Hi, our lab customers keep asking for a precision top-loading balance that calibrates itself. They weigh chemicals in beakers and count small parts, and they lose or scratch their loose calibration weights. One key press should do the whole calibration, with nothing to handle. It has to take 2 kg including the vessel, show steps of 0.01 g, and carry vessels up to 150 mm across the foot. We plan on 4,000 a year.

Benches are crowded, so keep it within 230 mm wide, 350 mm deep and 110 mm high. It gets carried about, so 4 kg at most, and nothing inside may come loose on the way. Benches slope by up to 1 degree; the user must be able to level it and see that it's level. Rooms are at 10 to 30 °C. People spill things and wipe up with water or 70% ethanol, and whatever the sample stands on must lift off without tools for washing. Static from plastic weighing boats mustn't collect there. Sooner or later somebody leans on the pan: 200 N anywhere on it must do no harm. Keys get pressed with gloves on, so 4 N at most.

It runs from our 12 V DC adapter, which gives 0.5 A through a 5.5 x 2.1 mm barrel plug, centre positive. Readings go out over RS232, on a 9-pin D-sub with 4-40 screw locks. Some users hang samples on a wire under the bench, so leave a way to weigh from below. Also give us somewhere to pass a 4 mm lock cable.

---

## What 0.01 g in 2 kg asks for

I design for 2,200 g, a tenth over the brief: 2.2 kg x 9.81 = 21.6 N. In steps of 0.01 g that is 220,000 steps, so friction anywhere in the weighed path is ruled out. Other cases:

- capacity standing 45 mm off centre
- a 200 N hand anywhere on the pan
- carrying and shipping, possibly upside down
- a 1 degree slope in any direction

## Four choices that fix the layout

| Question | Chosen | Alternative and why it loses |
|---|---|---|
| Sensing | strain-gauged parallelogram cell | Magnet and coil resolves better. Through a 10:1 lever the coil still holds 2 N at 2 kg, so its heat sits beside the flexures, and each lever needs its own adjustment |
| Calibration mass | 279 g, an eighth of capacity | A 2 kg weight takes the pieces from about 2.4 to 4.1 kg, over the limit |
| Lifting it | motor, cam and two arms | A solenoid needs current to hold. Screws under the weight would need one each side of the cell, running in step |
| Seating the pan | support rests on a cone's tip | A 1 in 10 taper that seats on its flanks has a slope of 0.05 a side, below the friction, so a 200 N push would jam it |

The cell lies along the middle under the pan. The lift drive stands in front of it, behind the sloping panel, and the main board lies behind it at the ports.

## Webs thick enough to stand, thin enough to read

The cell is 104 mm long, 24 mm wide and 24 mm high between its ends. Two round notches 48 mm apart leave four webs 1.2 mm thick. Each web bends under 21.6 x 48 / 4 = 259 N mm; over 24 x 1.2² / 6 = 5.76 mm³ that is 45 MPa, or about 630 microstrain in aluminium. The bridge then gives about 1.3 mV/V. Webs of 2 mm would give only about 230 microstrain.

Capacity sinks the pan by an estimated 0.33 to 0.40 mm. Set screws stop the carrier after 0.5 mm, one in its nose and one under the cell's free end. With a central load the webs then see about 45 x 0.5 / 0.33 = 68 MPa, far below the yield of 7075-T6, about 500 MPa; the empty pan's load adds a little. A shoulder screw limits upward pulls.

## A pan that lifts off but rocks little

The support's socket floor carries the load. The flanks have 0.1 mm of play on the diameter over about 19 mm, so the rim can rock by 0.1 x 89 / 19 = 0.5 mm. The skirt hangs 2.2 mm over the screen plate. I estimate that it sinks 1.8 mm with capacity 45 mm off centre and the widest socket, which leaves 0.4 mm. A tolerance sum must show that it stays clear, or the skirt must be shortened.

A seal round the post would push on it and falsify the reading, so there is none. The collar stands above the roof, and a chimney rises 4.5 mm over the collar round the post.

The support is plastic, so a small spring in the cone's tip touches the pan and connects it to the base through the carrier and cell. The screen plate is connected through its two screws and brass pillars.

## Lifting 279 g from the front

The arms pivot 96 mm in front of the pan's axis and pass the carrier with 4.7 mm to spare on each side. The cam's roller sits 28 mm from the pivot. A cam lift of 1.5 mm lowers the nearer arm tips by 1.5 x 80 / 28 = 4.3 mm. The weight drops 2 mm onto its seat, and the tips go 2.3 mm further, which frees them from it.

For the weight, its hold-down spring and the arms together I allow 7.5 N at the weight, so 7.5 x 96 / 28 = 26 N at the roller. The cam's steepest slope is 1.13 mm per radian, which makes 29 N mm. The 2:1 gears halve that to 15 N mm before friction; the motor gives 60. Dwells of 60 degrees hold both end positions without power.

Parked, four conical pockets sit on the arms' tips and a leaf spring presses the weight down with nearly 4 N (estimate). It weighs 2.7 N, so it stays seated even upside down. A stopper and a guard limit the spring's bending.

## Three points on the bench

Two front wheels, 168 mm apart, and a rear foot 214 mm behind them make a tripod. A 1 degree slope asks at most 4.0 mm of one wheel, and each can go 5 mm up into its recess. The vial sits in a pocket milled in the same set-up as the cell's pad, so it shows the cell's own level. Two cast pegs 3 mm off the bench stop the balance tipping over its rear corners.

## Pieces, materials and what each process asks

| Pieces | Material | Process and its demands |
|---|---|---|
| Base | aluminium A380 | die casting with 3.5 mm walls and draft; pads and threads machined |
| Top housing | ABS | moulding, 2.5 mm wall, about 2 mm under the overlay |
| Pan support | PBT-GF30 | moulding, thin ribs |
| Levelling wheels | ABS | moulded over a steel bolt |
| Cam wheel, pinion | acetal, PA6 | moulding; unlike plastics run together |
| Load cell | aluminium 7075-T6 | milled, round notches |
| Carrier | aluminium 6061-T6 | sawn bar, drilled, tapped and reamed |
| Post, shafts, axle | stainless 303 | turning |
| Weight; its seat | stainless 316; aluminium 6061-T6 | turning |
| Pan | stainless 304 | pressed from 0.8 mm sheet |
| Spring holder | stainless spring steel 301 | laser-cut blank, pressed |
| Screen plate, arms | stainless 304 | laser cutting |
| Guard; drive bracket | aluminium 5052; galvanised steel | laser cutting and bending |
| Overlay | PETG film | thermoforming, sloped key rims |
| Windows | PC | die cutting |

Bought: gear motor, position switch, 686 bearing, strain gauges, vial, LCD and backlight, key switches, sockets, pillars and screws.

## Building it from the base up

1. Fit dowels, feet, vial and main board to the base.
2. Bond, wire and coat the gauges; add carrier, hook, seat and post; screw the cell to its pad. Set both overload stops under the empty pan's load.
3. Build the lift drive on its bracket and screw it in.
4. Add pillars, weight, spring holder and guard.
5. Fit windows, overlay and display board to the top housing, connect it and close it from below.
6. Fit screen plate, contact spring, support and pan. Linearise, and store the weight's mass.

## Verdicts and weak spots

| Target | Verdict |
|---|---|
| 2 kg | by estimate: 2.2 kg sinks the pan up to 0.40 of the 0.5 mm before the stops; to be tested, also off centre |
| 0.01 g steps | noise and drift to be worked out with the converter, which isn't in the model yet, then tested; one step is only about 6 nV per volt of bridge supply |
| One-key calibration | lifting mechanism provided; its control must still be designed, then accuracy tested |
| 150 mm vessels | met, 172 mm flat |
| 230 x 350 x 110 mm | met, 208 x 317 x 93 mm; about 96 mm high when levelled on a 1 degree slope |
| 4 kg | met; I allow 3.5 kg, and the pieces add up to about 2.4 kg |
| Nothing loose inside | upside down by estimate; drops to be tested |
| 1 degree slope, visible level | met, 4.0 of 5 mm |
| 10 to 30 °C | to be tested; a sensor on the cell feeds the correction |
| Spills and wiping | to be tested |
| Pan off without tools | met, it lifts off |
| Static | pan and screen plate are connected to the base; it has no link to earth yet, so a terminal must be added |
| 200 N on the pan | not shown; a push at the rear rim puts 200 x 216 / 214 = 202 N on the rear foot, rated 6 kg (59 N), so a stronger one is needed. Webs, post and support to be worked out for 200 N x 90 mm = 18 N m, then tested, above all at the front and side rim |
| Keys, 4 N | about 3.3 N estimated; to be tested |
| 12 V, 0.5 A | plug fits; motor start current to be tested |
| RS232 | connector provided, D-sub 9 with 4-40 locks; circuit to be added, then data link tested |
| Weighing below | hook provided behind a plugged 16 mm hole; it hangs 62 mm behind the pan's axis, so its accuracy is to be tested |
| 4 mm lock cable | met, 10 x 4.5 mm slot |
| 4,000 a year | not shown; tooling cost and assembly time to be worked out |

Trade-offs and open points:

- The small weight multiplies any calibration error by eight at capacity. Averaging over some seconds lowers only the noise; errors of mass and linearity must be added up before release.
- The open post keeps out splashes but not a flood above the chimney. I must ask the buyer how large a spill to expect; a larger one needs a higher chimney.
- At about 2.4 kg the balance slides more easily when bumped than a heavier one would.

design.py (build123d, millimetres) builds the pieces and their assembly, and ends with product, the parts list, where each made piece names the folder of its shop programs. Its other words: bodies: what moves as one, the first standing still; joins: how the copies of a body hold; joints: a tree, each at 0 in the pose drawn; holds_by: the pair that keeps a setting, or hand, or load; loose: taken away before the rest moves; lifted: off the floor for this move; stops: copies that meet at the end of a range; couples: gears, screws, belts and cables; followers: pushed along until they touch; springs: their two ends; cables: drawn only; order: each copy with the way it comes from, and how far; show: about six seconds of the product at work; comes_out: pulls right out; bends: pressed aside as the other moves; in_place: wound, tied or threaded where it sits; carries: the load of its use; yearly: how many are made in a year; spec: the ratings, loads, sizes and flows of such a product. Part 1 of 2:

FILE: design.py
"""Precision top-loading balance, 2200 g x 0.01 g, with a motor-lifted calibration weight."""
from functools import cache
from math import acos, cos, degrees, hypot, pi, radians, sin, tan

from build123d import *


# Pan and pan support; the pan's axis is the z axis
PAN_D, PAN_TOP, PAN_RIM, PAN_T, PAN_R = 180, 93, 12, 0.8, 4
SUPPORT_R, SUPPORT_Z, SUPPORT_WALL = 88.8, 77, 2.2
SUPPORT_RIBS, SUPPORT_RIB_T, SUPPORT_RIB_Z, HUB_R = 12, 1.3, 80.5, 6.8
CONTACT_D, CONTACT_WIRE, CONTACT_SEAT, CONTACT_HOLE = 4, 0.35, (3.9, 1.5), 5.5  # a spring in the cone's tip earths the pan

# Top housing. An outline is (half width, corner y, apex y) at the front, then the same at the rear
WALL, DRAFT, SKIRT_Z = 2.5, 3.5, 17.5
INSIDE_R, INSIDE_CORNER = WALL / 2, 1.5  # under the roof, and between the upright walls
TOP_OUTLINE = (100.5, -178.5, -201), (100.5, 102, 116)
SKIRT = [(-178, SKIRT_Z), (-130, 25), (-94, 30.5), (-57, 35.5), (-20, 39.5), (20, 42), (60, 42.5), (120, 41.5)]  # y, z of its lower edge
ROOF = [(5.5, -92, 66.5), (4.3, -75, 67.8), (2.4, -45, 68.8), (1.2, -15, 69.3), (0.8, 30, 69.8), (0.8, 120, 68.5)]  # crown, y, z behind the panel
ROOF_HALF, EDGE_CHAMFER = 96, 3
COLLAR_R, COLLAR_TOP, COLLAR_DRAFT = 91.3, 74, 5
CHIMNEY_R, CHIMNEY_TOP = 9, 78.5  # keeps spills from the post
PLATE_R, PLATE_T, PLATE_EDGE, PLATE_HOLE, PLATE_SCREWS = 90, 0.8, 0.3, 26, [(-76, 0), (76, 0)]  # screen plate under the pan
EARTH_L = 50  # its screws go into brass pillars, which earth it to the base
EARTH_Z = COLLAR_TOP - WALL - EARTH_L
CASE_SCREWS = [(s * 76, y, z) for y, z in ((-160, 28), (60, 54)) for s in (-1, 1)]  # z: where the housing sits on the base

# Panel: crowned across, with x and v along it from the middle of the window
SLOPE, CROWN_R, PANEL_Y, PANEL_Z = 18, 750, -134.5, 55.4
PANEL = Plane((0, PANEL_Y, PANEL_Z), (1, 0, 0), (0, -sin(radians(SLOPE)), cos(radians(SLOPE))))
RECESS, FILM_T, FILM_GAP = 0.7, 0.3, 0.5
OVERLAY_TOP, OVERLAY_CORNER, OVERLAY_APEX, OVERLAY_R = (86.5, 26.5), (88.3, -43.3), -61, 3
WINDOW_W, WINDOW_H, PANE_T, PANE_LAP = 88, 27, 0.8, 3.5  # the pane under the film
KEY_D, KEY_RISE, KEY_PITCH, KEY_V = 17.5, 0.5, 26.5, -37.5
KEY_X = [(k - 1.5) * KEY_PITCH for k in range(4)]
WELL, WELL_D, WELL_RING, WELL_Z, VIAL_D, VIAL_H = (66, -132.5), 11.5, 14.5, 47, 15, 8
WELL_LEDGE, WELL_SIGHT, WELL_PANE_D = 1.5, 8.5, 11.3  # a pane, glued all round on a ledge, shuts the well
VIAL_Z, VIAL_SEAT, VIAL_POST_R = WELL_Z - WELL_LEDGE - VIAL_H - 0.5, (15.2, 1.5), 9.5

# Display board, in the panel's frame
PCB_T, DISPLAY_N, DISPLAY_W, DISPLAY_V = 1.6, -11.45, 108, (-44, 27)
DISPLAY_SCREWS = [(s * x, v) for x, v in ((42, 22.5), (KEY_PITCH, KEY_V)) for s in (-1, 1)]
DISPLAY_PILOT, DISPLAY_PILOT_DEPTH = 1.75, 7
LCD_W, LCD_H, LCD_T, LCD_PINS, LCD_PIN_V, LIGHT_T, LIGHT_PINS = 94, 34, 2.8, 28, 18.3, 3.5, [(-49, -2.5), (-49, 2.5)]
LCD_PIN_X = [(k - (LCD_PINS - 1) / 2) * 2.54 for k in range(LCD_PINS)]
LCD_PAD = (2.5, 32, 1.5)  # foam at each end of the glass, squeezed by the housing
TACT_LEGS = [(x, y) for x in (-3.25, 3.25) for y in (-2.25, 2.25)]
TACT_H, TACT_TRAVEL = (10, 11, 11, 10), 0.25  # the outer keys lie lower on the crown
RIBBON_AT = (-38, -25)

# Base
BASE_Z, FLOOR_Z, BASE_WALL, BASE_TOP, LAP = 11, 15, 3.5, 47, 3.5
BASE_LOW = (95.8, -174.8, -192), (88.5, 96.5, 108.5)
BASE_HIGH = (98.5, -178, -212), (95, 98, 111.2)
FEET, FOOT_BOSS_Z = [(-84, -126), (84, -126)], 26
WHEEL_D, WHEEL_Z, WHEEL_TOP, WHEEL_FLUTES, WHEEL_WALL, STUD_Z, STUD_L = 40, 1.5, 10, 40, 2.2, 7.5, 25
WHEEL_RISE, WHEEL_ROOM_R = 5, 21.5  # recess over each wheel, so that the front can also be lowered
PEGS, PEG_Z = [(-82.5, 84), (82.5, 84)], 3
REAR_FOOT, REAR_FOOT_H = (0, 88), 10
LUG_X, LUG_W, LUG_END, LUG_Z, LUG_T, LUG_LEAN = -66, 36, 116, 37, 4, 5  # security lug
RIB_X, RIB_Y, RIB_Z = 26, (-112, -44), 18

# Main board and ports
MAIN_Z, MAIN_W, MAIN_Y, MAIN_CORNER_Y, MAIN_APEX_Y = 22, 120, 68, 99.5, 105
MAIN_TOP = MAIN_Z + PCB_T
MAIN_SCREWS = [(s * x, y) for x, y in ((55, 73), (22.5, 97)) for s in (-1, 1)]
JACK_AT, SERIAL_AT, LOCK_AT = (40, 90.5), (0, 94.3), (-34, 100)
JACK_TABS, LOCK_LEGS = [(0, 0, 0), (0, -6, 0), (4.7, -3, 90)], [(-2, 0.9), (0, 0.9), (2, 0.9), (-4.1, 1.5), (4.1, 1.5)]
SERIAL_PINS = [((2 - k) * 2.77, 0) for k in range(5)] + [((1.5 - k) * 2.77, -2.84) for k in range(4)]  # D-sub 9, IEC 60807
SERIAL_POSTS, SERIAL_FACE, SERIAL_AXIS = [(-12.5, -1.42), (12.5, -1.42)], 10.9, 6.3
PORTS = [(JACK_AT[0], 6, 11.5, 13), (SERIAL_AT[0], SERIAL_AXIS, 32, 13.5), (LOCK_AT[0], 2.5, 9, 6)]  # x, height over the board, width, height
CABLE_CLIPS, CABLE_CLIP_L = {"left": (-35.5, -20), "right": (35.5, -20)}, 14  # keep the leads off the weighed pieces
HEADERS = {"ribbon": (-38, 72.5), "switch": (-19, 72.5), "motor": (43, 72.5), "cell": (24, 72.5)}

# Load cell: a parallelogram along y, fixed at the front
PAD_Z, PAD_T, CELL_L, CELL_W, CELL_H, CELL_STEP, CELL_END = 17, 4, 104, 24, 24, 1.5, 16
NOTCH_Y, WEB, SLOT_H, CELL_SCREW_X, CELL_STEP_R = 24, 1.2, 14, 6, 8
CELL_Z, CELL_SCREW_Y = PAD_Z + CELL_STEP, CELL_L / 2 - CELL_END / 2
CELL_TOP = CELL_Z + CELL_H
CARRIER_Z, CARRIER_W, CARRIER_T, CARRIER_TAIL = CELL_TOP + CELL_STEP, 25, 8, 67.5
CARRIER_TOP = CARRIER_Z + CARRIER_T
STOP_Y, STOP_GAP, STOP_L, FLOOR_STOP = -46, 0.5, 12, (0, 39)  # a stop in the carrier's nose and one under the free end, set under the empty pan's load
DOWEL_D, DOWEL_L, DOWEL_TIGHT, DOWEL_SLIP, DOWEL_DEPTH, DOWEL_X, DOWEL_Y = 3, 8, 2.98, 3.03, 5, 9, 49
PAD_Y, PAD_W, PAD_L = -45, 28, 19
GAUGE, GAUGE_COAT, TERMINAL_PAD, TERMINAL_COAT = (6, 9, 0.1), (22, 16, 0.5), (10, 10, 0.3), (14, 14, 1.5)  # silicone keeps damp from the bridge
CELL_THREADS, CELL_BOLT_HOLE, CELL_BOLT_SINK = {"fixed": (5, 12), "stop": (3, 9)}, 4.5, (8, 4)  # thread or counterbore, depth
HOOK_Y, HOOK_D, HOOK_R, HOOK_DROP, HOOK_TIP, HOOK_THREAD, PLUG_D = 62, 3, 4.5, 25, 5, 13, 16
HOOK_TOP = CARRIER_TOP + 3.5
POST_D, POST_M, CONE_Z, CONE_H, CONE_D, CONE_TAPER, TOMMY_D, TOMMY_Z = 12, 6, 69, 20, 10, 0.1, 3, 62
CONE_PLAY = 0.1  # the cone's tip carries the pan support, so that an overload can't wedge it on; its flanks reach down through the chimney and keep it from tilting
SEAT_D, SEAT_BORE, SEAT_T, SEAT_CONE_R, SEAT_CONE_H, SEAT_CONE_IN = 27, 6.1, 2, 9.5, 3, 2
POST_Z, POST_STUD, POST_THREAD = CARRIER_TOP + SEAT_T + SEAT_CONE_H, 12.5, 8
CONTACT_Z = CONE_Z + CONE_H - CONTACT_SEAT[1]
CONTACT_L = PAN_TOP - PAN_T - CONTACT_Z

# Calibration weight, its spring holder and the guard
WEIGHT_D, WEIGHT_H, WEIGHT_LIFT, WEIGHT_EDGE = 70, 10, 2, 2.5
POCKET_D, POCKET_ANGLE, POCKET_PILOT, POCKET_Y = 9, 60, (3, 7), 16  # four cones centre it on the arms' tips
WEIGHT_Z = CARRIER_TOP + SEAT_T + WEIGHT_LIFT
COLUMNS, COLUMN_Z, COLUMN_L = [(-48, -22), (-48, 22)], 23.5, 40
STOPPER, STOPPER_Z, STOPPER_L, GUARD_Z = (43.5, 0), 27, 30, 21
HOLDER_Z, HOLDER_T, HOLDER_R, HOLDER_BACK, HOLDER_HALF = COLUMN_Z + COLUMN_L, 0.5, 46, -53, 30
HOLDER_PRESS, PIP_H, PIP_R = 1, 1.2, 17  # drawn unbent; two pips between the arms press the parked weight with 4 N
HOLDER_HOLE, HOLDER_NOTCH, HOLDER_RISE = 16, 5, WEIGHT_Z + WEIGHT_H - HOLDER_PRESS - HOLDER_Z
GUARD_T, GUARD_X, GUARD_Y, GUARD_TOP, GUARD_FOOT = 1.2, 55, 50, 70.8, 68
GUARD_HOLES = [((0, 0), 18), (STOPPER, 9)]
GUARD_SCREWS, GUARD_SCREW_HOLE = [(x, y) for x in (-63, 63) for y in (-32, 32)], 4

# Lift drive
BRACKET_Z, BRACKET_T, BRACKET_X, BRACKET_Y, BRACKET_TOP, TOWER_R = 16, 1.5, 16, (-102, -56.5), 40, 6
BRACKET_SCREWS, BRACKET_DOWELS = [(-7, -87), (-7, -61)], [(7, -97), (7, -61)]
DOWEL_SLOT = 4  # the front dowel places the bracket; the rear one stands in a slot and only keeps it from turning
PIVOT_Y, PIVOT_Z, CAM_Y, PIVOT_D, PIVOT_PLAY, SPIGOT_D, SPIGOT_PRESS = -96, 48, -68, 5, 0.04, 4, 0.03
ARM_X, ARM_T, ARM_H, ARM_TIP_R, ARM_LEG, ARM_LEG_W = 17.2, 3, 10, 2, 22, 6
POCKETS = [(s * (ARM_X + ARM_T / 2), t * POCKET_Y) for s in (-1, 1) for t in (-1, 1)]
CAM_R, CAM_LIFT, CAM_DWELL, CAM_X, CAM_W, CAM_HUB_R = 11, 1.5, 30, -3.5, 7, 5
ROLLER_BORE, ROLLER_D, ROLLER_W, SPACER = 6, 13, 5, (8, 1, 14.4)  # ball bearing 686, between a shoulder and a tube
CAM_Z, CAM_L = PIVOT_Z - ROLLER_D / 2 - CAM_R, BRACKET_X - BRACKET_T - CAM_X - 0.3
MODULE, PINION_N, WHEEL_N, BACKLASH, GEAR_W, PINION_W = 0.6, 18, 36, 0.1, 8, 7.2
PINION_BORE, PINION_DEPTH, RAM_HOLE = 2.94, 6, 4  # pressed on through the far wall, until its blind bore meets the shaft's end
MOTOR_Y, MOTOR_SCREWS, MOTOR_SHAFT_L = CAM_Y - MODULE * (PINION_N + WHEEL_N) / 2, (-4.5, 4.5), 10
AXLE_D, JOURNAL_D, AXLE_HEAD, AXLE_PLAY, AXLE_PRESS = 8, 6, (9.5, 1.5), 0.06, 0.04
SWITCH_T, SWITCH_HOLES, SWITCH_FREE, SWITCH_PRESS, SWITCH_Z = 6.4, (-4.75, 4.75), 8.9, 0.85, CAM_Z
SWITCH_SLOT, NUT_PLATE = (4.6, 2.4), (14.5, 5, 2)  # the trip point is set in the slots, which also let a key reach the motor's screws
SWITCH_Y = PIVOT_Y + ARM_LEG_W / 2 + SWITCH_FREE - SWITCH_PRESS
ARM_SWING = degrees(CAM_LIFT / (CAM_Y - PIVOT_Y))

PITCH, M3_CLEAR, NUT_H = {2: 0.4, 3: 0.5, 4: 0.7, 5: 0.8, 6: 1}, 3.4, 2.4  # metric coarse
UP, DOWN = (Align.CENTER, Align.CENTER, Align.MIN), (Align.CENTER, Align.CENTER, Align.MAX)
CUT, KEEP = Mode.SUBTRACT, Mode.INTERSECT


def post(at, root, tip, r, draft=1.0):
    """A round boss or core pin of radius r at its tip, which widens toward its root."""
    wide = r + abs(tip - root) * tan(radians(draft))
    return Solid.make_cone(wide, r, abs(tip - root), Plane((at[0], at[1], root), z_dir=(0, 0, tip - root)))


def floor_edges(piece, *heights):
    """The edges of the level faces at these heights."""
    return [e for z in heights for floor in piece.faces().filter_by(Plane.XY).filter_by_position(Axis.Z, z - 0.01, z + 0.01) for e in floor.edges()]


def outline(front, rear, z, inset=0.0, corner=1.0):
    """The plan of a housing at height z: straight sides, bowed front and rear."""
    (a, ya, nose), (b, yb, tail) = front, rear
    with BuildSketch(Plane.XY.offset(z), mode=Mode.PRIVATE) as plan:
        with BuildLine():
            bow = ThreePointArc((inset - a, ya + 0.65 * inset), (0, nose + inset), (a - inset, ya + 0.65 * inset))
            stern = ThreePointArc((b - inset, yb - 0.75 * inset), (0, tail - inset), (inset - b, yb - 0.75 * inset))
            Line(bow @ 1, stern @ 0)
            Line(stern @ 1, bow @ 0)
        make_face()
        fillet(plan.vertices(), corner)
    return plan.sketch.face()


@cache
def below_skirt(lift=0.0):
    """All that lies under the top housing's arched edge."""
    with BuildPart(mode=Mode.PRIVATE) as below:
        with BuildSketch(Plane.YZ):
            with BuildLine():
                arch = Spline([(y, z + lift) for y, z in SKIRT])
                Polyline(arch @ 1, (260, SKIRT[-1][1] + lift), (260, -60), (-260, -60), (-260, SKIRT_Z + lift), arch @ 0)
            make_face()
        extrude(amount=180, both=True)
    return below.part


def roof(drop):
    """All that lies under the crowned top, which has chamfered sides where drop is 0."""
    rise, crown = tan(radians(SLOPE)), ROOF_HALF**2 / (2 * CROWN_R * cos(radians(SLOPE)))
    ramp = Edge.make_line(*[(crown, y, PANEL_Z + rise * (y - PANEL_Y)) for y in (-206, -112)])
    spine = Wire([ramp, Edge.make_spline([ramp @ 1, *map(Vector, ROOF)], [ramp % 1, Vector(0, 1, -0.04)])])
    sections = []
    for k in range(31):
        sag, y, z = spine @ (k / 30)
        x = TOP_OUTLINE[0][0] - (z - sag - SKIRT_Z) * tan(radians(DRAFT)) - EDGE_CHAMFER * min(1, (150 - y) / 190) + (10 if drop else 0)
        edge = z - drop - sag * (x / ROOF_HALF) ** 2
        corners = [(x, y, edge), (x + 8, y, edge - 6), (x + 8, y, 0), (-x - 8, y, 0), (-x - 8, y, edge - 6), (-x, y, edge)]
        sections.append(Wire([*Wire.make_polygon(corners, close=False).edges(), Edge.make_three_point_arc(corners[-1], (0, y, z - drop), corners[0])]))
    return Solid.make_loft(sections)


@cache
def top_form(inset=0.0):
    """The top housing as a full body; with an inset, the room inside it."""
    with BuildPart(mode=Mode.PRIVATE) as form:
        loft([outline(*TOP_OUTLINE, z, inset + (z - SKIRT_Z) * tan(radians(DRAFT)), INSIDE_CORNER if inset else 1) for z in (5, COLLAR_TOP)], ruled=True)
        add(roof(1.15 * inset), mode=KEEP)
        add(post((0, 0), 55, COLLAR_TOP - inset, COLLAR_R - 0.9 * inset, COLLAR_DRAFT))
        if inset:
            ceilings = form.faces().filter_by(lambda face: face.normal_at().Z > 0.5)
            fillet([e for ceiling in ceilings for e in ceiling.outer_wire().edges()], INSIDE_R)
    return form.part


@cache
def crown_form(depth):
    """What lies more than depth under the panel's face, in the panel's frame."""
    with BuildPart(mode=Mode.PRIVATE) as form:
        with BuildSketch(Plane.XZ):
            with Locations((0, -CROWN_R)):
                Circle(CROWN_R - depth)
            Rectangle(210, 50, mode=KEEP)
        extrude(amount=80, both=True)
    return form.part


def on_panel(x, v, n=0.0):
    """The point on the crowned panel, or n over it."""
    return PANEL.from_local_coords((x, v, n - x * x / (2 * CROWN_R)))


def panel_pocket(right, apex, depth, r):
    """A pocket with upright walls under the crowned face: right is its upper and lower right corner, apex the v of the middle of its upper and lower edge."""
    flat = lambda x, v: tuple(on_panel(x, v, -depth / 2))[:2]
    (xa, va), (xb, vb) = right
    with BuildPart(mode=Mode.PRIVATE) as pocket:
        with BuildSketch(Plane.XY.offset(25)) as plan:
            with BuildLine():
                upper = ThreePointArc(flat(xa, va), flat(0, apex[0]), flat(-xa, va))
                lower = ThreePointArc(flat(-xb, vb), flat(0, apex[1]), flat(xb, vb))
                Line(upper @ 1, lower @ 0)
                Line(lower @ 1, upper @ 0)
            make_face()
            fillet(plan.vertices().sort_by(Axis.Y)[2:], r)
        extrude(amount=41)
        add(PANEL * crown_form(depth), mode=CUT)
    return pocket.part


def top_pins():
    """The well's stepped bore and the holes for the screen plate's screws, which open upward."""
    return [post(WELL, 60, WELL_Z, WELL_D / 2), post(WELL, WELL_Z, WELL_Z - WELL_LEDGE, WELL_SIGHT / 2), *[post(p, COLLAR_TOP + 1, COLLAR_TOP - WALL, 2) for p in PLATE_SCREWS]]


def make_top_housing(drilled=True):
    with BuildPart() as fittings:  # inside
        add([post(p, 72, p[2], 3.6, 0.7) for p in CASE_SCREWS])
        add(post(WELL, 60, WELL_Z - WELL_LEDGE, WELL_D / 2 + 1.8))
        for x, v in DISPLAY_SCREWS:
            with BuildPart():
                foot = PANEL.from_local_coords((x, v, DISPLAY_N + 3))
                with BuildSketch(Plane((foot.X, foot.Y, foot.Z - 6))):
                    SlotOverall(7, 4.2, rotation=90)
                extrude(amount=18, taper=-0.5)
                split(bisect_by=PANEL.offset(DISPLAY_N))
        add(top_form(0.8 * WALL), mode=KEEP)
    with BuildPart() as recess:
        (xa, va), (xb, vb) = OVERLAY_TOP, OVERLAY_CORNER
        add(panel_pocket([(xa + FILM_GAP, va + FILM_GAP), (xb + FILM_GAP, vb - FILM_GAP)], (va + FILM_GAP, OVERLAY_APEX - FILM_GAP), RECESS, OVERLAY_R))
        add(post(WELL, 45, 60, WELL_RING / 2 - 0.1), mode=CUT)
    with BuildPart() as top:
        add(top_form())
        add([top_form(WALL), below_skirt()], mode=CUT)
        add([fittings.part, post((0, 0), COLLAR_TOP - 1, CHIMNEY_TOP, CHIMNEY_R + WALL)])
        add(recess.part, mode=CUT)
        for lap, depth in ((PANE_LAP + FILM_GAP, RECESS + PANE_T), (0.5, 4)):  # the pane's rebate, the opening
            x, v = WINDOW_W / 2 + lap, WINDOW_H / 2 + lap
            add(panel_pocket([(x, v), (x, -v)], (v, -v), depth, 0.5), mode=CUT)
        with Locations(*[on_panel(x, KEY_V, -RECESS) for x in KEY_X]):
            Cylinder(KEY_D / 2 + 0.5, 16, mode=CUT)
        add([*top_pins(), post((0, 0), CHIMNEY_TOP + 1, COLLAR_TOP - 5, CHIMNEY_R - 0.1)], mode=CUT)
        add([post(p, p[2], p[2] + 11, 1.35, 0.5) for p in CASE_SCREWS], mode=CUT)
        if drilled:
            with Locations(PANEL.offset(DISPLAY_N)), Locations(*DISPLAY_SCREWS):
                Cylinder(DISPLAY_PILOT / 2, DISPLAY_PILOT_DEPTH, align=UP, mode=CUT)
    return top.part


@cache
def film_form(lift):
    """What lies under the overlay's back, or under a face that is lift above it."""
    with BuildPart(mode=Mode.PRIVATE) as form:
        add(crown_form(RECESS - lift))
        with Locations(*[Location((x, KEY_V, lift - RECESS + KEY_RISE - x * x / (2 * CROWN_R)), (0, degrees(x / CROWN_R), 0)) for x in KEY_X]):
            Cone(KEY_D / 2 + 0.2 + 0.58 * lift, KEY_D / 2 - 0.5 + 0.58 * lift, 1.2, align=DOWN)
    return form.part


WELL_XV, WELL_HOLE = (WELL[0], (WELL[1] - PANEL_Y - (WELL[0] ** 2 / (2 * CROWN_R) + RECESS) * sin(radians(SLOPE))) / cos(radians(SLOPE))), WELL_RING + 1.5


def overlay_plan():
    (xa, va), (xb, vb) = OVERLAY_TOP, OVERLAY_CORNER
    with BuildSketch(mode=Mode.PRIVATE) as plan:
        with BuildLine():
            Polyline((xb, vb), (xa, va), (-xa, va), (-xb, vb))
            ThreePointArc((-xb, vb), (0, OVERLAY_APEX), (xb, vb))
        make_face()
        fillet(plan.vertices().sort_by(Axis.Y)[2:], OVERLAY_R)
        RectangleRounded(WINDOW_W, WINDOW_H, 1, mode=CUT)
        with Locations(WELL_XV):
            Circle(WELL_HOLE / 2, mode=CUT)
    return plan.sketch


def make_overlay():
    with BuildPart() as overlay:
        extrude(overlay_plan(), amount=12, both=True)
        add(film_form(FILM_T), mode=KEEP)
        add(film_form(0), mode=CUT)
    return overlay.part


def make_window():
    with BuildPart() as pane:
        Box(WINDOW_W + 2 * PANE_LAP, WINDOW_H + 2 * PANE_LAP, 12)
        add(crown_form(RECESS), mode=KEEP)
        add(crown_form(RECESS + PANE_T), mode=CUT)
    return pane.part


def make_level_window():
    with BuildPart() as pane:
        Cylinder(WELL_PANE_D / 2, PANE_T, align=UP)
    return pane.part


def make_display_pad():
    return make_block(*LCD_PAD)


@cache
def base_form(inset=0.0):
    """The base as a full body up to BASE_TOP; with an inset, the room inside it."""
    with BuildPart(mode=Mode.PRIVATE) as form:
        loft([outline(*BASE_LOW, BASE_Z, inset), outline(*BASE_HIGH, BASE_TOP, inset)], ruled=True)
        if inset:
            split(bisect_by=Plane.XY.offset(BASE_Z + inset / BASE_WALL * (FLOOR_Z - BASE_Z)))
    return form.part


@cache
def base_hollows():
    """The screw wells, the vial post's hollow and the recesses in the underside."""
    with BuildPart(mode=Mode.PRIVATE) as hollows:
        add([post(p, BASE_Z - 1, p[2] - 3, 4.2, 1.5) for p in CASE_SCREWS])
        add([post(p, p[2] - 3, p[2], 2, 3) for p in CASE_SCREWS])
        add([post(WELL, BASE_Z - 1, VIAL_Z - 3, VIAL_POST_R - 3, 1.5), post((0, HOOK_Y), BASE_Z - 1, BASE_Z + 1, PLUG_D / 2 + 3, 10)])
        add([post(p, BASE_Z - 1, WHEEL_TOP + WHEEL_RISE, WHEEL_ROOM_R, 5) for p in FEET])
        with BuildSketch(Plane.XY.offset(PAD_Z - PAD_T)):
            with Locations((0, PAD_Y)):
                RectangleRounded(PAD_W - 5, PAD_L - 6, 2)
            with Locations((PLUG_D / 2 + 6, HOOK_Y)):
                RectangleRounded(10, 8, 1.5)  # a nail reaches under the plug's head
        extrude(amount=-3, taper=-10)
    return hollows.part


@cache
def base_ports():
    """Openings in the rear wall for the jack, the serial socket and the lock switch."""
    with BuildPart(mode=Mode.PRIVATE) as ports:
        for x, z, w, h in PORTS:
            with BuildSketch(Plane.XZ.offset(-102)):
                with Locations((x, MAIN_TOP + z)):
                    RectangleRounded(w, h, 1)
            extrude(amount=-48, taper=-3)
    return ports.part


def lug_notch():
    """The gap in the rim over the security lug; its sides lean, since the die's halves shut on each other there."""
    with BuildPart(mode=Mode.PRIVATE) as notch:
        with BuildSketch(Plane.XY.offset(LUG_Z + LUG_T)):
            with Locations((LUG_X, LUG_END - 20)):
                Rectangle(LUG_W, 60, align=(Align.CENTER, Align.MIN))
        extrude(amount=10, taper=-LUG_LEAN)
    return notch.part


BASE_M3 = [*[(*p, COLUMN_Z) for p in COLUMNS], *[(*p, MAIN_Z) for p in MAIN_SCREWS], *[(*p, GUARD_Z) for p in GUARD_SCREWS], (*STOPPER, STOPPER_Z),
           *[(*p, EARTH_Z) for p in PLATE_SCREWS]]
BASE_M3_DEPTH = 8
CELL_HOLES = {"fixed": [(s * CELL_SCREW_X, -CELL_SCREW_Y, PAD_Z) for s in (-1, 1)], "carrier": [(s * CELL_SCREW_X, CELL_SCREW_Y, CELL_Z) for s in (-1, 1)],
              "stop": [(-CELL_SCREW_X, STOP_Y, CELL_TOP)]}
CELL_DOWELS = {"fixed": [(s * DOWEL_X, -DOWEL_Y, PAD_Z) for s in (-1, 1)], "carrier": [(s * DOWEL_X, DOWEL_Y, CARRIER_Z) for s in (-1, 1)]}
BASE_DOWELS = [*CELL_DOWELS["fixed"], *[(*p, BRACKET_Z) for p in BRACKET_DOWELS]]


def make_base(stock=0.0):
    """With stock on its seats, it is the casting before it is drilled."""
    with BuildPart() as ribs:
        for plane, places in ((Plane.YZ, (-RIB_X, RIB_X)), (Plane.XZ, [-y for y in RIB_Y])):
            with BuildSketch(Plane((0, 0, RIB_Z))):
                with Locations(*[plane.offset(p).origin for p in places]):
                    Rectangle(*((2.4, 420) if plane == Plane.YZ else (200, 2.4)))
            extrude(amount=FLOOR_Z - RIB_Z - 1, taper=-4)
        with Locations((0, -CELL_SCREW_Y, RIB_Z)):
            Box(CELL_W + 12, 10, 10, mode=CUT)
        add([post(p, FLOOR_Z - 1, WHEEL_TOP + WHEEL_RISE + BASE_WALL, WHEEL_ROOM_R + 3, 5) for p in FEET])
        add(base_form(BASE_WALL / 2), mode=KEEP)
    with BuildPart() as base:
        add(base_form())
        add(base_form(BASE_WALL), mode=CUT)
        add(below_skirt(LAP), mode=KEEP)
        with BuildPart():  # security lug
            with BuildSketch(Plane.XY.offset(LUG_Z + LUG_T)):
                with Locations((LUG_X, LUG_END - 10)):
                    RectangleRounded(LUG_W, 20, 2)
                with Locations((LUG_X, LUG_END - 5)):
                    SlotOverall(10, 4.5, mode=CUT)
            extrude(amount=-LUG_T, taper=2)
            add(base_form(BASE_WALL / 2), mode=CUT)
        add(lug_notch(), mode=CUT)
        root = FLOOR_Z - 1
        add([ribs.part, *[post(p, root, p[2], 6.8, 1.5) for p in CASE_SCREWS], post(WELL, root, VIAL_Z + VIAL_SEAT[1], VIAL_POST_R, 1.5)])
        add([*[post(p, root, p[2] + stock, 3 - stock * tan(radians(2)), 2) for p in BASE_M3], *[post(p, root, FOOT_BOSS_Z, 6, 2) for p in FEET]])
        add([*[post(p, root, BRACKET_Z + stock, 4, 10) for p in BRACKET_SCREWS + BRACKET_DOWELS], post(FLOOR_STOP, root, PAD_Z, 3.5, 10)])
        add([*[post(p, BASE_Z + 1, PEG_Z, 2.8, 3) for p in PEGS], post(REAR_FOOT, BASE_Z + 1, REAR_FOOT_H, 11, 10)])
        with BuildSketch(Plane.XY.offset(PAD_Z + stock)):
            with Locations((0, PAD_Y)):
                RectangleRounded(PAD_W, PAD_L, 2)
        extrude(amount=root - PAD_Z - stock, taper=-10)
        fillet(floor_edges(base, FLOOR_Z), 0.5)
        add([base_hollows(), base_ports(), post((0, HOOK_Y), FLOOR_Z + 1, BASE_Z + 1, PLUG_D / 2, 2)], mode=CUT)
        if stock:
            add([*[post(p, FOOT_BOSS_Z + 1, BASE_Z - 1, 1.8, 2) for p in FEET], post(WELL, VIAL_Z + 2, VIAL_Z + stock, VIAL_SEAT[0] / 2 - stock, 10)], mode=CUT)
        else:
            with Locations(*BASE_M3):
                Hole(1.5, BASE_M3_DEPTH)
            with Locations((*WELL, VIAL_Z)):  # milled with the cell's pad, and so parallel to it
                Cylinder(VIAL_SEAT[0] / 2, VIAL_H, align=UP, mode=CUT)
            for d, places in ((3, [*BRACKET_SCREWS, FLOOR_STOP]), (6, FEET), (5.5, CELL_HOLES["fixed"]), (DOWEL_TIGHT, BASE_DOWELS)):
                with Locations(*[(*p[:2], BASE_Z) for p in places]):
                    Cylinder(d / 2, FOOT_BOSS_Z - BASE_Z, align=UP, mode=CUT)
    return base.part


def make_levelling_wheel():
    r = WHEEL_D / 2
    with BuildPart() as wheel:
        with BuildSketch(Plane.XY.offset(WHEEL_TOP)):
            Circle(r)
            with PolarLocations(r + 0.3, WHEEL_FLUTES):
                Circle(1.05, mode=CUT)
        extrude(amount=WHEEL_Z - WHEEL_TOP, taper=0.6)
        add(post((0, 0), 0, WHEEL_TOP - WHEEL_WALL, r - WHEEL_WALL - 0.8), mode=CUT)
        add(post((0, 0), WHEEL_TOP - 1, 0, 7.2))  # the hub, on which it stands
        fillet(floor_edges(wheel, WHEEL_TOP - WHEEL_WALL), 0.8)
        add(Location((0, 0, STUD_Z), (180, 0, 0)) * make_stud(), mode=CUT)
        add(post((0, 0), WHEEL_TOP + 1, STUD_Z, 4), mode=CUT)
    return wheel.part


def dish(r, top, low, corner):
    """A full disc with its upper edge rounded."""
    with BuildPart(mode=Mode.PRIVATE) as disc:
        with Locations((0, 0, top)):
            Cylinder(r, top - low, align=DOWN)
        fillet(disc.edges().group_by(Axis.Z)[-1], corner)
    return disc.part


def make_pan():
    with BuildPart() as pan:
        add(dish(PAN_D / 2, PAN_TOP, PAN_TOP - PAN_RIM, PAN_R))
        add(dish(PAN_D / 2 - PAN_T, PAN_TOP - PAN_T, PAN_TOP - PAN_RIM, PAN_R - PAN_T), mode=CUT)
    return pan.part


def make_pan_support():
    top = PAN_TOP - PAN_T
    ceiling = top - SUPPORT_WALL
    with BuildPart() as support:
        add(post((0, 0), SUPPORT_Z, top, SUPPORT_R - 0.3))
        fillet(support.edges().group_by(Axis.Z)[-1], PAN_R - 0.5)
        with BuildPart(mode=CUT) as room:
            add(post((0, 0), SUPPORT_Z, ceiling, SUPPORT_R - SUPPORT_WALL - 0.3))
            fillet(room.edges().group_by(Axis.Z)[-1], 1.3)
        with BuildSketch(Plane.XY.offset(ceiling + 0.5)):
            with PolarLocations(SUPPORT_R / 2 + 1.5, SUPPORT_RIBS):
                Rectangle(SUPPORT_R - 6.5, SUPPORT_RIB_T + 0.2)
        extrude(amount=SUPPORT_RIB_Z - ceiling - 0.5, taper=0.6)
        add(post((0, 0), ceiling + 0.5, CONE_Z + 0.5, HUB_R))
        fillet(floor_edges(support, ceiling), 0.6)
        with Locations((0, 0, CONE_Z)):  # socket for the cone, 1 in 10; its floor rests on the cone's tip
            Cone(CONE_D / 2, (CONE_D - CONE_TAPER * CONE_H) / 2, CONE_H, align=UP, mode=CUT)
            Cylinder(CONTACT_HOLE / 2, PAN_TOP - CONE_Z, align=UP, mode=CUT)
    return support.part


def make_screen_plate():
    with BuildPart() as plate:
        with BuildSketch():
            Circle(PLATE_R)
            Circle(PLATE_HOLE / 2, mode=CUT)
            with Locations(*PLATE_SCREWS):
                Circle(M3_CLEAR / 2, mode=CUT)
        extrude(amount=PLATE_T)
        chamfer(plate.edges().group_by(Axis.Z)[-1].sort_by(SortBy.LENGTH)[-2:], PLATE_EDGE)  # the rim and the opening, which a wiping hand meets
    return plate.part


def cell_profile():
    """The cell seen from its side: the fixed end is stepped down and the free end up."""
    end, root = CELL_L / 2, CELL_L / 2 - CELL_END
    run = (2 * CELL_STEP_R * CELL_STEP - CELL_STEP**2) ** 0.5
    with BuildSketch(mode=Mode.PRIVATE) as side:
        with BuildLine():
            Polyline((-root, PAD_Z), (-end, PAD_Z), (-end, CELL_TOP), (root - run, CELL_TOP))
            RadiusArc((root - run, CELL_TOP), (root, CARRIER_Z), -CELL_STEP_R)
            Polyline((root, CARRIER_Z), (end, CARRIER_Z), (end, CELL_Z), (run - root, CELL_Z))
            RadiusArc((run - root, CELL_Z), (-root, PAD_Z), -CELL_STEP_R)
        make_face()
    return side.sketch


def make_load_cell():
    with BuildPart() as cell:
        with BuildSketch(Plane.YZ):
            add(cell_profile())
            with Locations((0, CELL_Z + CELL_H / 2)):
                Rectangle(2 * NOTCH_Y, SLOT_H, mode=CUT)
                with Locations((-NOTCH_Y, 0), (NOTCH_Y, 0)):
                    Circle(CELL_H / 2 - WEB, mode=CUT)  # leaves the four webs
        extrude(amount=CELL_W / 2, both=True)
        for name, (d, depth) in CELL_THREADS.items():
            with Locations(*CELL_HOLES[name]):
                Cylinder(d / 2, 2 * depth, mode=CUT)
        with Locations(*[from_below(*p) for p in CELL_HOLES["carrier"]]):
            CounterBoreHole(CELL_BOLT_HOLE / 2, CELL_BOLT_SINK[0] / 2, CELL_BOLT_SINK[1])
        with Locations(*CELL_DOWELS["fixed"], *CELL_DOWELS["carrier"]):
            Cylinder(DOWEL_SLIP / 2, 2 * DOWEL_DEPTH, mode=CUT)
    return cell.part


def coat(size, covered):
    """A patch of silicone over a part that is bonded to the cell."""
    with BuildPart() as patch:
        with BuildSketch():
            RectangleRounded(*size[:2], 2)
        extrude(amount=size[2])
        Box(*covered, align=UP, mode=CUT)
    return patch.part


def make_gauge_coat():
    return coat(GAUGE_COAT, GAUGE)


def make_terminal_coat():
    return coat(TERMINAL_COAT, TERMINAL_PAD)


CARRIER_HOLES = [(0, 0, POST_M, True), (CELL_SCREW_X, STOP_Y, 3, True), (-HOOK_R, HOOK_Y, HOOK_D, True), (-CELL_SCREW_X, STOP_Y, 6, False),
                 *[(x, y, 4, True) for x, y, _ in CELL_HOLES["carrier"]], *[(x, y, DOWEL_TIGHT, False) for x, y, _ in CELL_DOWELS["carrier"]]]  # x, y, diameter, tapped


def make_carrier():
    with BuildPart() as carrier:
        with BuildSketch():
            with Locations((0, -CELL_L / 2)):
                Rectangle(CARRIER_W, CELL_L / 2 + CARRIER_TAIL, align=(Align.CENTER, Align.MIN))
            for x, y, d, _ in CARRIER_HOLES:
                with Locations((x, y)):
                    Circle(d / 2, mode=CUT)
        extrude(amount=CARRIER_T)
    return carrier.part


def turned(*profile):
    """A piece revolved about z from (radius, z) corners."""
    with BuildPart(mode=Mode.PRIVATE) as piece:
        with BuildSketch(Plane.XZ):
            Polygon(*profile, align=None)
        revolve(axis=Axis.Z)
    return piece.part


def ring(bore, d, high):
    return turned((bore / 2, 0), (d / 2, 0), (d / 2, high), (bore / 2, high))


def make_cone_post():
    m, r, foot, root = POST_M / 2, POST_D / 2, CONE_Z - POST_Z, (CONE_D - CONE_PLAY) / 2
    tip = root - CONE_TAPER * CONE_H / 2
    with BuildPart() as cone:
        add(turned((0, -POST_STUD), (m - 0.7, -POST_STUD), (m, 0.7 - POST_STUD), (m, 0), (r, 0), (r, foot - 2), (root, foot - 1), (root, foot),
                   (tip + CONE_TAPER * 0.8 / 2, foot + CONE_H - 0.8), (tip - 0.7, foot + CONE_H), (0, foot + CONE_H)))
        with Locations(Location((0, 0, TOMMY_Z - POST_Z), (90, 0, 0))):
            Cylinder(TOMMY_D / 2, POST_D + 1, mode=CUT)  # for the bar that tightens it
        with Locations((0, 0, foot + CONE_H)):
            Hole(CONTACT_SEAT[0] / 2, CONTACT_SEAT[1])
    return cone.part


def make_contact_spring():
    return ring(CONTACT_D - 2 * CONTACT_WIRE, CONTACT_D, CONTACT_L)


def make_weight_seat():
    bore, top = SEAT_BORE / 2, SEAT_T + SEAT_CONE_H
    return turned((bore, 0), (SEAT_D / 2, 0), (SEAT_D / 2, SEAT_T), (SEAT_CONE_R, SEAT_T), (SEAT_CONE_R - SEAT_CONE_IN, top), (bore, top))


WEIGHT_MOUTH = SEAT_CONE_R + 0.5  # the arms set the weight down clear of the seat's cone
WEIGHT_BORE = WEIGHT_MOUTH - SEAT_CONE_IN


def make_calibration_weight():
    r = WEIGHT_D / 2
    with BuildPart() as weight:
        add(turned((WEIGHT_MOUTH, 0), (r - 0.5, 0), (r, 0.5), (r, WEIGHT_H - WEIGHT_EDGE), (r - WEIGHT_EDGE, WEIGHT_H), (WEIGHT_BORE, WEIGHT_H), (WEIGHT_BORE, SEAT_CONE_H)))
        with Locations(*[from_below(*p, 0) for p in POCKETS]):
            CounterSinkHole(POCKET_PILOT[0] / 2, POCKET_D / 2, POCKET_PILOT[1], POCKET_ANGLE)
    return weight.part


def make_hook():
    with BuildPart() as hook:
        with BuildLine(Plane.XZ):
            shank = Line((0, 0), (0, -HOOK_DROP))
            bow = JernArc(shank @ 1, shank % 1, HOOK_R, 180)
            Line(bow @ 1, bow @ 1 + (0, HOOK_TIP))
        with BuildSketch():
            Circle(HOOK_D / 2)
        sweep()
    return hook.part


def holder_form(lift):
    """What lies under the spring holder, or under a face that is lift above it."""
    r, high = WEIGHT_D / 2 - WEIGHT_EDGE + 0.7 + 0.4 * lift, HOLDER_RISE + PIP_H + lift
    with BuildPart(mode=Mode.PRIVATE) as form:
        with BuildSketch(Plane.XZ) as half:
            Polygon((0, -8), (75, -8), (75, lift), (r + 2.6, lift), (r, high), (0, high), align=None)
            fillet(half.vertices().filter_by_position(Axis.X, r - 1, r + 1), 2 + lift)
            fillet(half.vertices().filter_by_position(Axis.X, r + 2, r + 3), 2.5 - lift)
        revolve(axis=Axis.Z)
        with Locations(*[(0, s * POCKET_Y, HOLDER_RISE + PIP_R) for s in (-1, 1)]):
            Sphere(PIP_R - lift, rotation=(0, -90, 0), mode=CUT)
    return form.part


def holder_plan(more=0.0):
    with BuildSketch(mode=Mode.PRIVATE) as plan:
        Circle(HOLDER_R + more)
        with Locations((HOLDER_BACK / 2, 0)):
            RectangleRounded(2 * more - HOLDER_BACK, 2 * (HOLDER_HALF + more), 4)
    return plan.sketch


def make_spring_holder():
    with BuildPart() as holder:
        with BuildSketch():
            add(holder_plan())
            Circle(HOLDER_HOLE / 2, mode=CUT)
            with Locations(*COLUMNS):
                Circle(M3_CLEAR / 2, mode=CUT)
            with Locations((STOPPER[0] + 3, 0)):
                SlotCenterToCenter(6, HOLDER_NOTCH, mode=CUT)  # notch for the stopper
        extrude(amount=5)
        add(holder_form(HOLDER_T), mode=KEEP)
        add(holder_form(0), mode=CUT)
    return holder.part


def make_guard():
    t, x = GUARD_T, GUARD_X
    with BuildPart() as guard:
        with BuildSketch(Plane.XZ) as half:
            Polygon((0, GUARD_TOP - t), (x, GUARD_TOP - t), (x, GUARD_Z), (GUARD_FOOT, GUARD_Z), (GUARD_FOOT, GUARD_Z + t), (x + t, GUARD_Z + t), (x + t, GUARD_TOP), (0, GUARD_TOP), align=None)
            for corner, r in (((x, GUARD_TOP - t), t), ((x + t, GUARD_Z + t), t), ((x, GUARD_Z), 2 * t), ((x + t, GUARD_TOP), 2 * t)):
                fillet(half.vertices().sort_by_distance(corner)[0], r)
            mirror(about=Plane.YZ)
        extrude(amount=GUARD_Y, both=True)
        for at, d in GUARD_HOLES:
            with Locations(at):
                Cylinder(d / 2, 2 * GUARD_TOP + 1, mode=CUT)
        with Locations(*GUARD_SCREWS):
            Cylinder(GUARD_SCREW_HOLE / 2, 2 * GUARD_TOP, mode=CUT)
    return guard.part


BRACKET_HOLES = {  # y, z, diameter in the left and the right wall
    -1: [(PIVOT_Y, PIVOT_Z, PIVOT_D), (CAM_Y, CAM_Z, AXLE_D), (MOTOR_Y, CAM_Z, RAM_HOLE)],
    1: [(PIVOT_Y, PIVOT_Z, PIVOT_D), (CAM_Y, CAM_Z, JOURNAL_D), (MOTOR_Y, CAM_Z, 4.2), *[(MOTOR_Y, CAM_Z + k, 1.8) for k in MOTOR_SCREWS]]}


def make_drive_bracket():
    t, (front, rear) = BRACKET_T, BRACKET_Y
    with BuildPart() as bracket:
        with BuildSketch(Plane.XZ) as section:
            for inset, mode in ((0, Mode.ADD), (t, CUT)):
                with Locations((0, BRACKET_Z + inset)):
                    RectangleRounded(2 * (BRACKET_X - inset), 60, 2 * t - inset, align=(Align.CENTER, Align.MIN), mode=mode)
        extrude(amount=-front)
        with BuildSketch(Plane.YZ):
            with Locations((front, BRACKET_Z)):
                Rectangle(rear - front, BRACKET_TOP - BRACKET_Z, align=Align.MIN)
            with Locations((PIVOT_Y, PIVOT_Z - 5)):
                SlotCenterToCenter(10, 2 * TOWER_R, rotation=90)
        extrude(amount=BRACKET_X, both=True, mode=KEEP)
        for side, holes in BRACKET_HOLES.items():
            for y, z, d in holes:
                with Locations(Location((side * BRACKET_X, y, z), (0, 90, 0))):
                    Cylinder(d / 2, 4 * t, mode=CUT)
        with BuildSketch(Plane.YZ.offset(-BRACKET_X)):
            with Locations(*[(SWITCH_Y, SWITCH_Z + k) for k in SWITCH_HOLES]):
                SlotOverall(*SWITCH_SLOT)
        extrude(amount=t, mode=CUT)
        for d, places in ((M3_CLEAR, BRACKET_SCREWS), (DOWEL_SLIP, BRACKET_DOWELS[:1])):
            with Locations(*[(*p, BRACKET_Z) for p in places]):
                Cylinder(d / 2, 4 * t, mode=CUT)
        with BuildSketch(Plane.XY.offset(BRACKET_Z)):
            with Locations(BRACKET_DOWELS[1]):
                SlotOverall(DOWEL_SLOT, DOWEL_SLIP, rotation=90)
        extrude(amount=t, mode=CUT)
    return bracket.part


def nut_plate_plan():
    with BuildSketch(mode=Mode.PRIVATE) as plan:
        SlotOverall(*NUT_PLATE[:2])
    return plan.sketch


def make_nut_plate():
    with BuildPart() as plate:
        extrude(nut_plate_plan(), amount=NUT_PLATE[2])
        with Locations(*[(x, 0) for x in SWITCH_HOLES]):
            Hole(1)
    return plate.part


def make_roller_spacer():
    d, wall, length = SPACER
    return ring(d - 2 * wall, d, length)


def shaft_corners(*body):
    """The (diameter, z) corners of a shaft between the arms, which are pressed on its ends up to the shoulders."""
    d, end = SPIGOT_D + SPIGOT_PRESS, ARM_X + ARM_T
    spigot = [(d, ARM_X), (d, end - 0.4), (d - 0.4, end)]
    return [*[(d, -z) for d, z in spigot[::-1]], *body, *spigot]


PIVOT_CORNERS = shaft_corners((PIVOT_D - PIVOT_PLAY, -ARM_X), (PIVOT_D - PIVOT_PLAY, ARM_X))
FOLLOWER_CORNERS = shaft_corners((ROLLER_BORE - 0.3, -ARM_X), (ROLLER_BORE - 0.3, -ROLLER_W / 2 - 0.5), (ROLLER_BORE, -ROLLER_W / 2), (ROLLER_BORE, ROLLER_W / 2),  # seat js5
                                 (SPACER[0], ROLLER_W / 2), (SPACER[0], ARM_X))


def arm_shaft(corners):
    return turned((0, corners[0][1]), *[(d / 2, z) for d, z in corners], (0, corners[-1][1]))


def make_pivot_shaft():
    return arm_shaft(PIVOT_CORNERS)


def make_follower_shaft():
    return arm_shaft(FOLLOWER_CORNERS)


def arm_plan():
    """The lift arm about its pivot: a beam, two tips that sit in the weight's cones, and a leg that presses the position switch."""
    reaches, half = [s * POCKET_Y - PIVOT_Y for s in (-1, 1)], radians(POCKET_ANGLE / 2)
    tip = WEIGHT_Z - PIVOT_Z + POCKET_D / 2 / tan(half) - hypot(ARM_TIP_R, ARM_T / 2) / sin(half)
    with BuildSketch(mode=Mode.PRIVATE) as plan:
        beam = reaches[1] + 2 * ARM_TIP_R
        SlotCenterPoint((beam / 2, 0), (beam, 0), ARM_H)
        for reach in reaches:
            SlotCenterPoint((reach, tip / 2), (reach, tip), 2 * ARM_TIP_R)
        SlotCenterPoint((0, -ARM_LEG / 2), (0, -ARM_LEG), ARM_LEG_W)
        roots = [(reach + s * ARM_TIP_R, ARM_H / 2) for reach in reaches for s in (-1, 1)]
        for corner in (*roots, (ARM_LEG_W / 2, -ARM_H / 2), (-ARM_LEG_W / 2, -ARM_H / 2)):
            fillet(plan.vertices().sort_by_distance(corner)[0], 1.5)
    return plan.sketch


def make_lift_arm():
    with BuildPart() as arm:
        extrude(arm_plan(), amount=ARM_T)
        with Locations((0, 0), (CAM_Y - PIVOT_Y, 0)):
            Hole(SPIGOT_D / 2)
    return arm.part


def gear(teeth):
    """Involute teeth at 20 degrees, one of them on +x."""
    pitch = MODULE * teeth / 2
    base, root, tip = pitch * cos(radians(20)), pitch - 1.25 * MODULE, pitch + MODULE
    involute = lambda r: tan(acos(min(1, base / r))) - acos(min(1, base / r))
    half = lambda r: pi / (2 * teeth) - BACKLASH / (4 * pitch) + involute(pitch) - involute(r)
    point = lambda r, side: (r * cos(half(r)), side * r * sin(half(r)))
    radii = max(base, root), pitch, tip
    with BuildSketch(mode=Mode.PRIVATE) as tooth:
        with BuildLine():
            for side in (-1, 1):
                ThreePointArc(*[point(r, side) for r in radii])
            Line(point(tip, -1), point(tip, 1))
            Polyline(point(radii[0], -1), point(root - 0.3, -1), point(root - 0.3, 1), point(radii[0], 1))
        make_face()
    with BuildSketch(mode=Mode.PRIVATE) as wheel:
        Circle(root)
        with PolarLocations(0, teeth):
            add(tooth.sketch)
    return wheel.sketch


def make_pinion():
    with BuildPart() as pinion:
        extrude(gear(PINION_N), amount=PINION_W)
        with BuildSketch():  # D bore, tight on the motor's 3 mm shaft
            Circle(PINION_BORE / 2)
            with Locations((0, 2)):
                Rectangle(3, 2, mode=CUT)
        extrude(amount=PINION_DEPTH, mode=CUT)
        chamfer(pinion.faces().sort_by(Axis.Z)[0].inner_wires()[0].edges(), 0.3)
    return pinion.part


def make_cam_wheel(reamed=True):
    """The bore is moulded small and reamed, since the arms multiply its play."""
    def radius(angle):  # a dwell at +y that parks the weight, and one opposite
        run = min(max((abs((angle + 90) % 360 - 180) - CAM_DWELL) / (180 - 2 * CAM_DWELL), 0), 1)
        return CAM_R - CAM_LIFT * (1 - cos(pi * run)) / 2

    with BuildPart() as wheel:
        for z, less in ((0, 0.04), (CAM_W, -0.03)):  # draft, about the track of the roller
            with BuildSketch(Plane.XY.offset(z)):
                with BuildLine():
                    Spline([Vector(radius(a) - less, 0).rotate(Axis.Z, a) for a in range(0, 360, 10)], periodic=True)
                make_face()
        loft(ruled=True)
        extrude(Plane.XY.offset(CAM_W) * gear(WHEEL_N), amount=GEAR_W)
        add([post((0, 0), -1, CAM_W - 1, CAM_R - 4), post((0, 0), CAM_L, CAM_W + 1, MODULE * WHEEL_N / 2 - 2.6)], mode=CUT)
        add([post((0, 0), CAM_W, 0, CAM_HUB_R), post((0, 0), CAM_W, CAM_L, CAM_HUB_R)])
        fillet(floor_edges(wheel, CAM_W - 1, CAM_W + 1), 0.6)
        if reamed:
            Hole(JOURNAL_D / 2)
        else:
            add([post((0, 0), z, CAM_L / 2, JOURNAL_D / 2 - 0.4) for z in (0, CAM_L)], mode=CUT)
    return wheel.part


AXLE_SEAT, AXLE_SHOULDER, AXLE_L = BRACKET_T + 0.5, BRACKET_X + CAM_X - 0.2, 2 * BRACKET_X + 0.5


def make_cam_axle():
    (head_d, head_h), seat, body, pin = AXLE_HEAD, (AXLE_D + AXLE_PRESS) / 2, AXLE_D / 2 - 0.1, (JOURNAL_D - AXLE_PLAY) / 2
    return turned((0, -head_h), (head_d / 2, -head_h), (head_d / 2, 0), (seat, 0), (seat, AXLE_SEAT), (body, AXLE_SEAT + 0.5), (body, AXLE_SHOULDER), (pin, AXLE_SHOULDER),
                  (pin, AXLE_L - 0.4), (pin - 0.4, AXLE_L), (0, AXLE_L))


def facing_rear(at, points):
    """Where the legs of a port stand on the main board."""
    return [(at[0] - x, at[1] - y, *rest) for x, y, *rest in points]

def main_board_plan():
    with BuildSketch(mode=Mode.PRIVATE) as plan:
        with BuildLine():
            edge = ThreePointArc((MAIN_W / 2, MAIN_CORNER_Y), (0, MAIN_APEX_Y), (-MAIN_W / 2, MAIN_CORNER_Y))
            Polyline(edge @ 1, (-MAIN_W / 2, MAIN_Y), (MAIN_W / 2, MAIN_Y), edge @ 0)
        make_face()
    return plan.sketch


def make_main_board():
    with BuildPart() as board:
        with BuildSketch():
            add(main_board_plan())
            for d, places in ((3.2, MAIN_SCREWS), (3.2, facing_rear(SERIAL_AT, SERIAL_POSTS)), (1, facing_rear(SERIAL_AT, SERIAL_PINS)),
                              *[(d, [(LOCK_AT[0] - x, LOCK_AT[1])]) for x, d in LOCK_LEGS]):
                with Locations(*places):
                    Circle(d / 2, mode=CUT)
            for x, y, turn in facing_rear(JACK_AT, JACK_TABS):
                with Locations((x, y)):
                    SlotOverall(3, 1, rotation=turn, mode=CUT)
        extrude(amount=PCB_T)
    return board.part


def display_board_plan():
    with BuildSketch(mode=Mode.PRIVATE) as plan:
        with Locations((0, DISPLAY_V[0])):
            Rectangle(DISPLAY_W, DISPLAY_V[1] - DISPLAY_V[0], align=(Align.CENTER, Align.MIN))
    return plan.sketch


def make_display_board():
    with BuildPart() as board:
        with BuildSketch():
            add(display_board_plan())
            for d, places in ((2.5, DISPLAY_SCREWS), (0.9, [(x, LCD_PIN_V) for x in LCD_PIN_X] + LIGHT_PINS), (1.1, [(k + x, KEY_V + y) for k in KEY_X for x, y in TACT_LEGS])):
                with Locations(*places):
                    Circle(d / 2, mode=CUT)
        extrude(amount=PCB_T)
    return board.part


# Bought parts
def make_screw(d, length, head, high, drive="cross"):
    with BuildPart() as screw:
        Cylinder(head / 2, high, align=UP)
        fillet(screw.edges().group_by(Axis.Z)[-1], high * (0.1 if drive == "socket" else 0.55))
        with BuildSketch(Plane.XY.offset(high)):
            if drive == "cross":
                with PolarLocations(0, 2, angular_range=180):
                    Rectangle(d, d / 4)
            else:
                RegularPolygon(d * (0.4 if drive == "socket" else 0.3), 6, major_radius=False)
        extrude(amount=-high / 2, mode=CUT)
        Cylinder(d / 2, length, align=DOWN)
        chamfer(screw.edges().group_by(Axis.Z)[0], 0.12 * d)
    return screw.part


def make_hexagon(flats, high, bore=0.0, stud=(0, 0), socket=0.0):
    """A nut, a bolt or a standoff."""
    with BuildPart(mode=Mode.PRIVATE) as piece:
        with BuildSketch():
            RegularPolygon(flats / 2, 6, major_radius=False)
        extrude(amount=high)
        if stud[0]:
            Cylinder(stud[0] / 2, stud[1], align=DOWN)
        if bore:
            with Locations((0, 0, high)):
                Hole(bore / 2, socket or high)
    return piece.part


def make_pillar(length):
    return make_hexagon(5.5, length, 3, (3, 6), 9)


def make_dowel():
    with BuildPart() as dowel:
        Cylinder(DOWEL_D / 2, DOWEL_L, align=UP)
        chamfer(dowel.edges().filter_by(GeomType.CIRCLE), 0.3)
    return dowel.part


def make_cable_clip():
    with BuildPart() as clip:
        with BuildSketch(Plane.XZ):
            Polygon((-7, 0), (7, 0), (7, 6.4), (-6, 6.4), (-6, 2.2), (-5.2, 2.2), (-5.2, 5.4), (6, 5.4), (6, 1.2), (-7, 1.2), align=None)
        extrude(amount=CABLE_CLIP_L / 2, both=True)
    return clip.part


def make_stud():
    return make_hexagon(10, 4, stud=(6, STUD_L))


def make_set_screw():
    with BuildPart() as screw:
        Cylinder(1.5, STOP_L, align=DOWN)
        chamfer(screw.edges().group_by(Axis.Z)[0], 0.36)
        with BuildSketch():
            RegularPolygon(0.75, 6, major_radius=False)
        extrude(amount=-2, mode=CUT)
    return screw.part


def make_shoulder_screw():
    with BuildPart() as screw:
        add(turned((0, -7), (1.5, -7), (1.5, -1.5), (1.1, -1.5), (1.1, 0), (2, 0), (2, 10), (3.5, 10), (3.5, 13), (0, 13)))
        with BuildSketch(Plane.XY.offset(13)):
            RegularPolygon(1, 6, major_radius=False)
        extrude(amount=-1.5, mode=CUT)
    return screw.part


def make_plug():
    r = PLUG_D / 2
    with BuildPart() as plug:
        add(turned((0, 0), (r - 1.2, 0), (r - 1.2, -9), (r - 0.55, -9), (r + 0.4, -3.8), (r, -3), (r - 0.05, 0), (r + 2, 0), (r + 2, 1.2), (0, 1.5)))
        with Locations((0, 0, -0.8)), PolarLocations(r, 6):
            Box(r, 1.8, 9, align=DOWN, mode=CUT)
    return plug.part


def make_block(*size):
    with BuildPart() as block:
        Box(*size, align=UP)
    return block.part
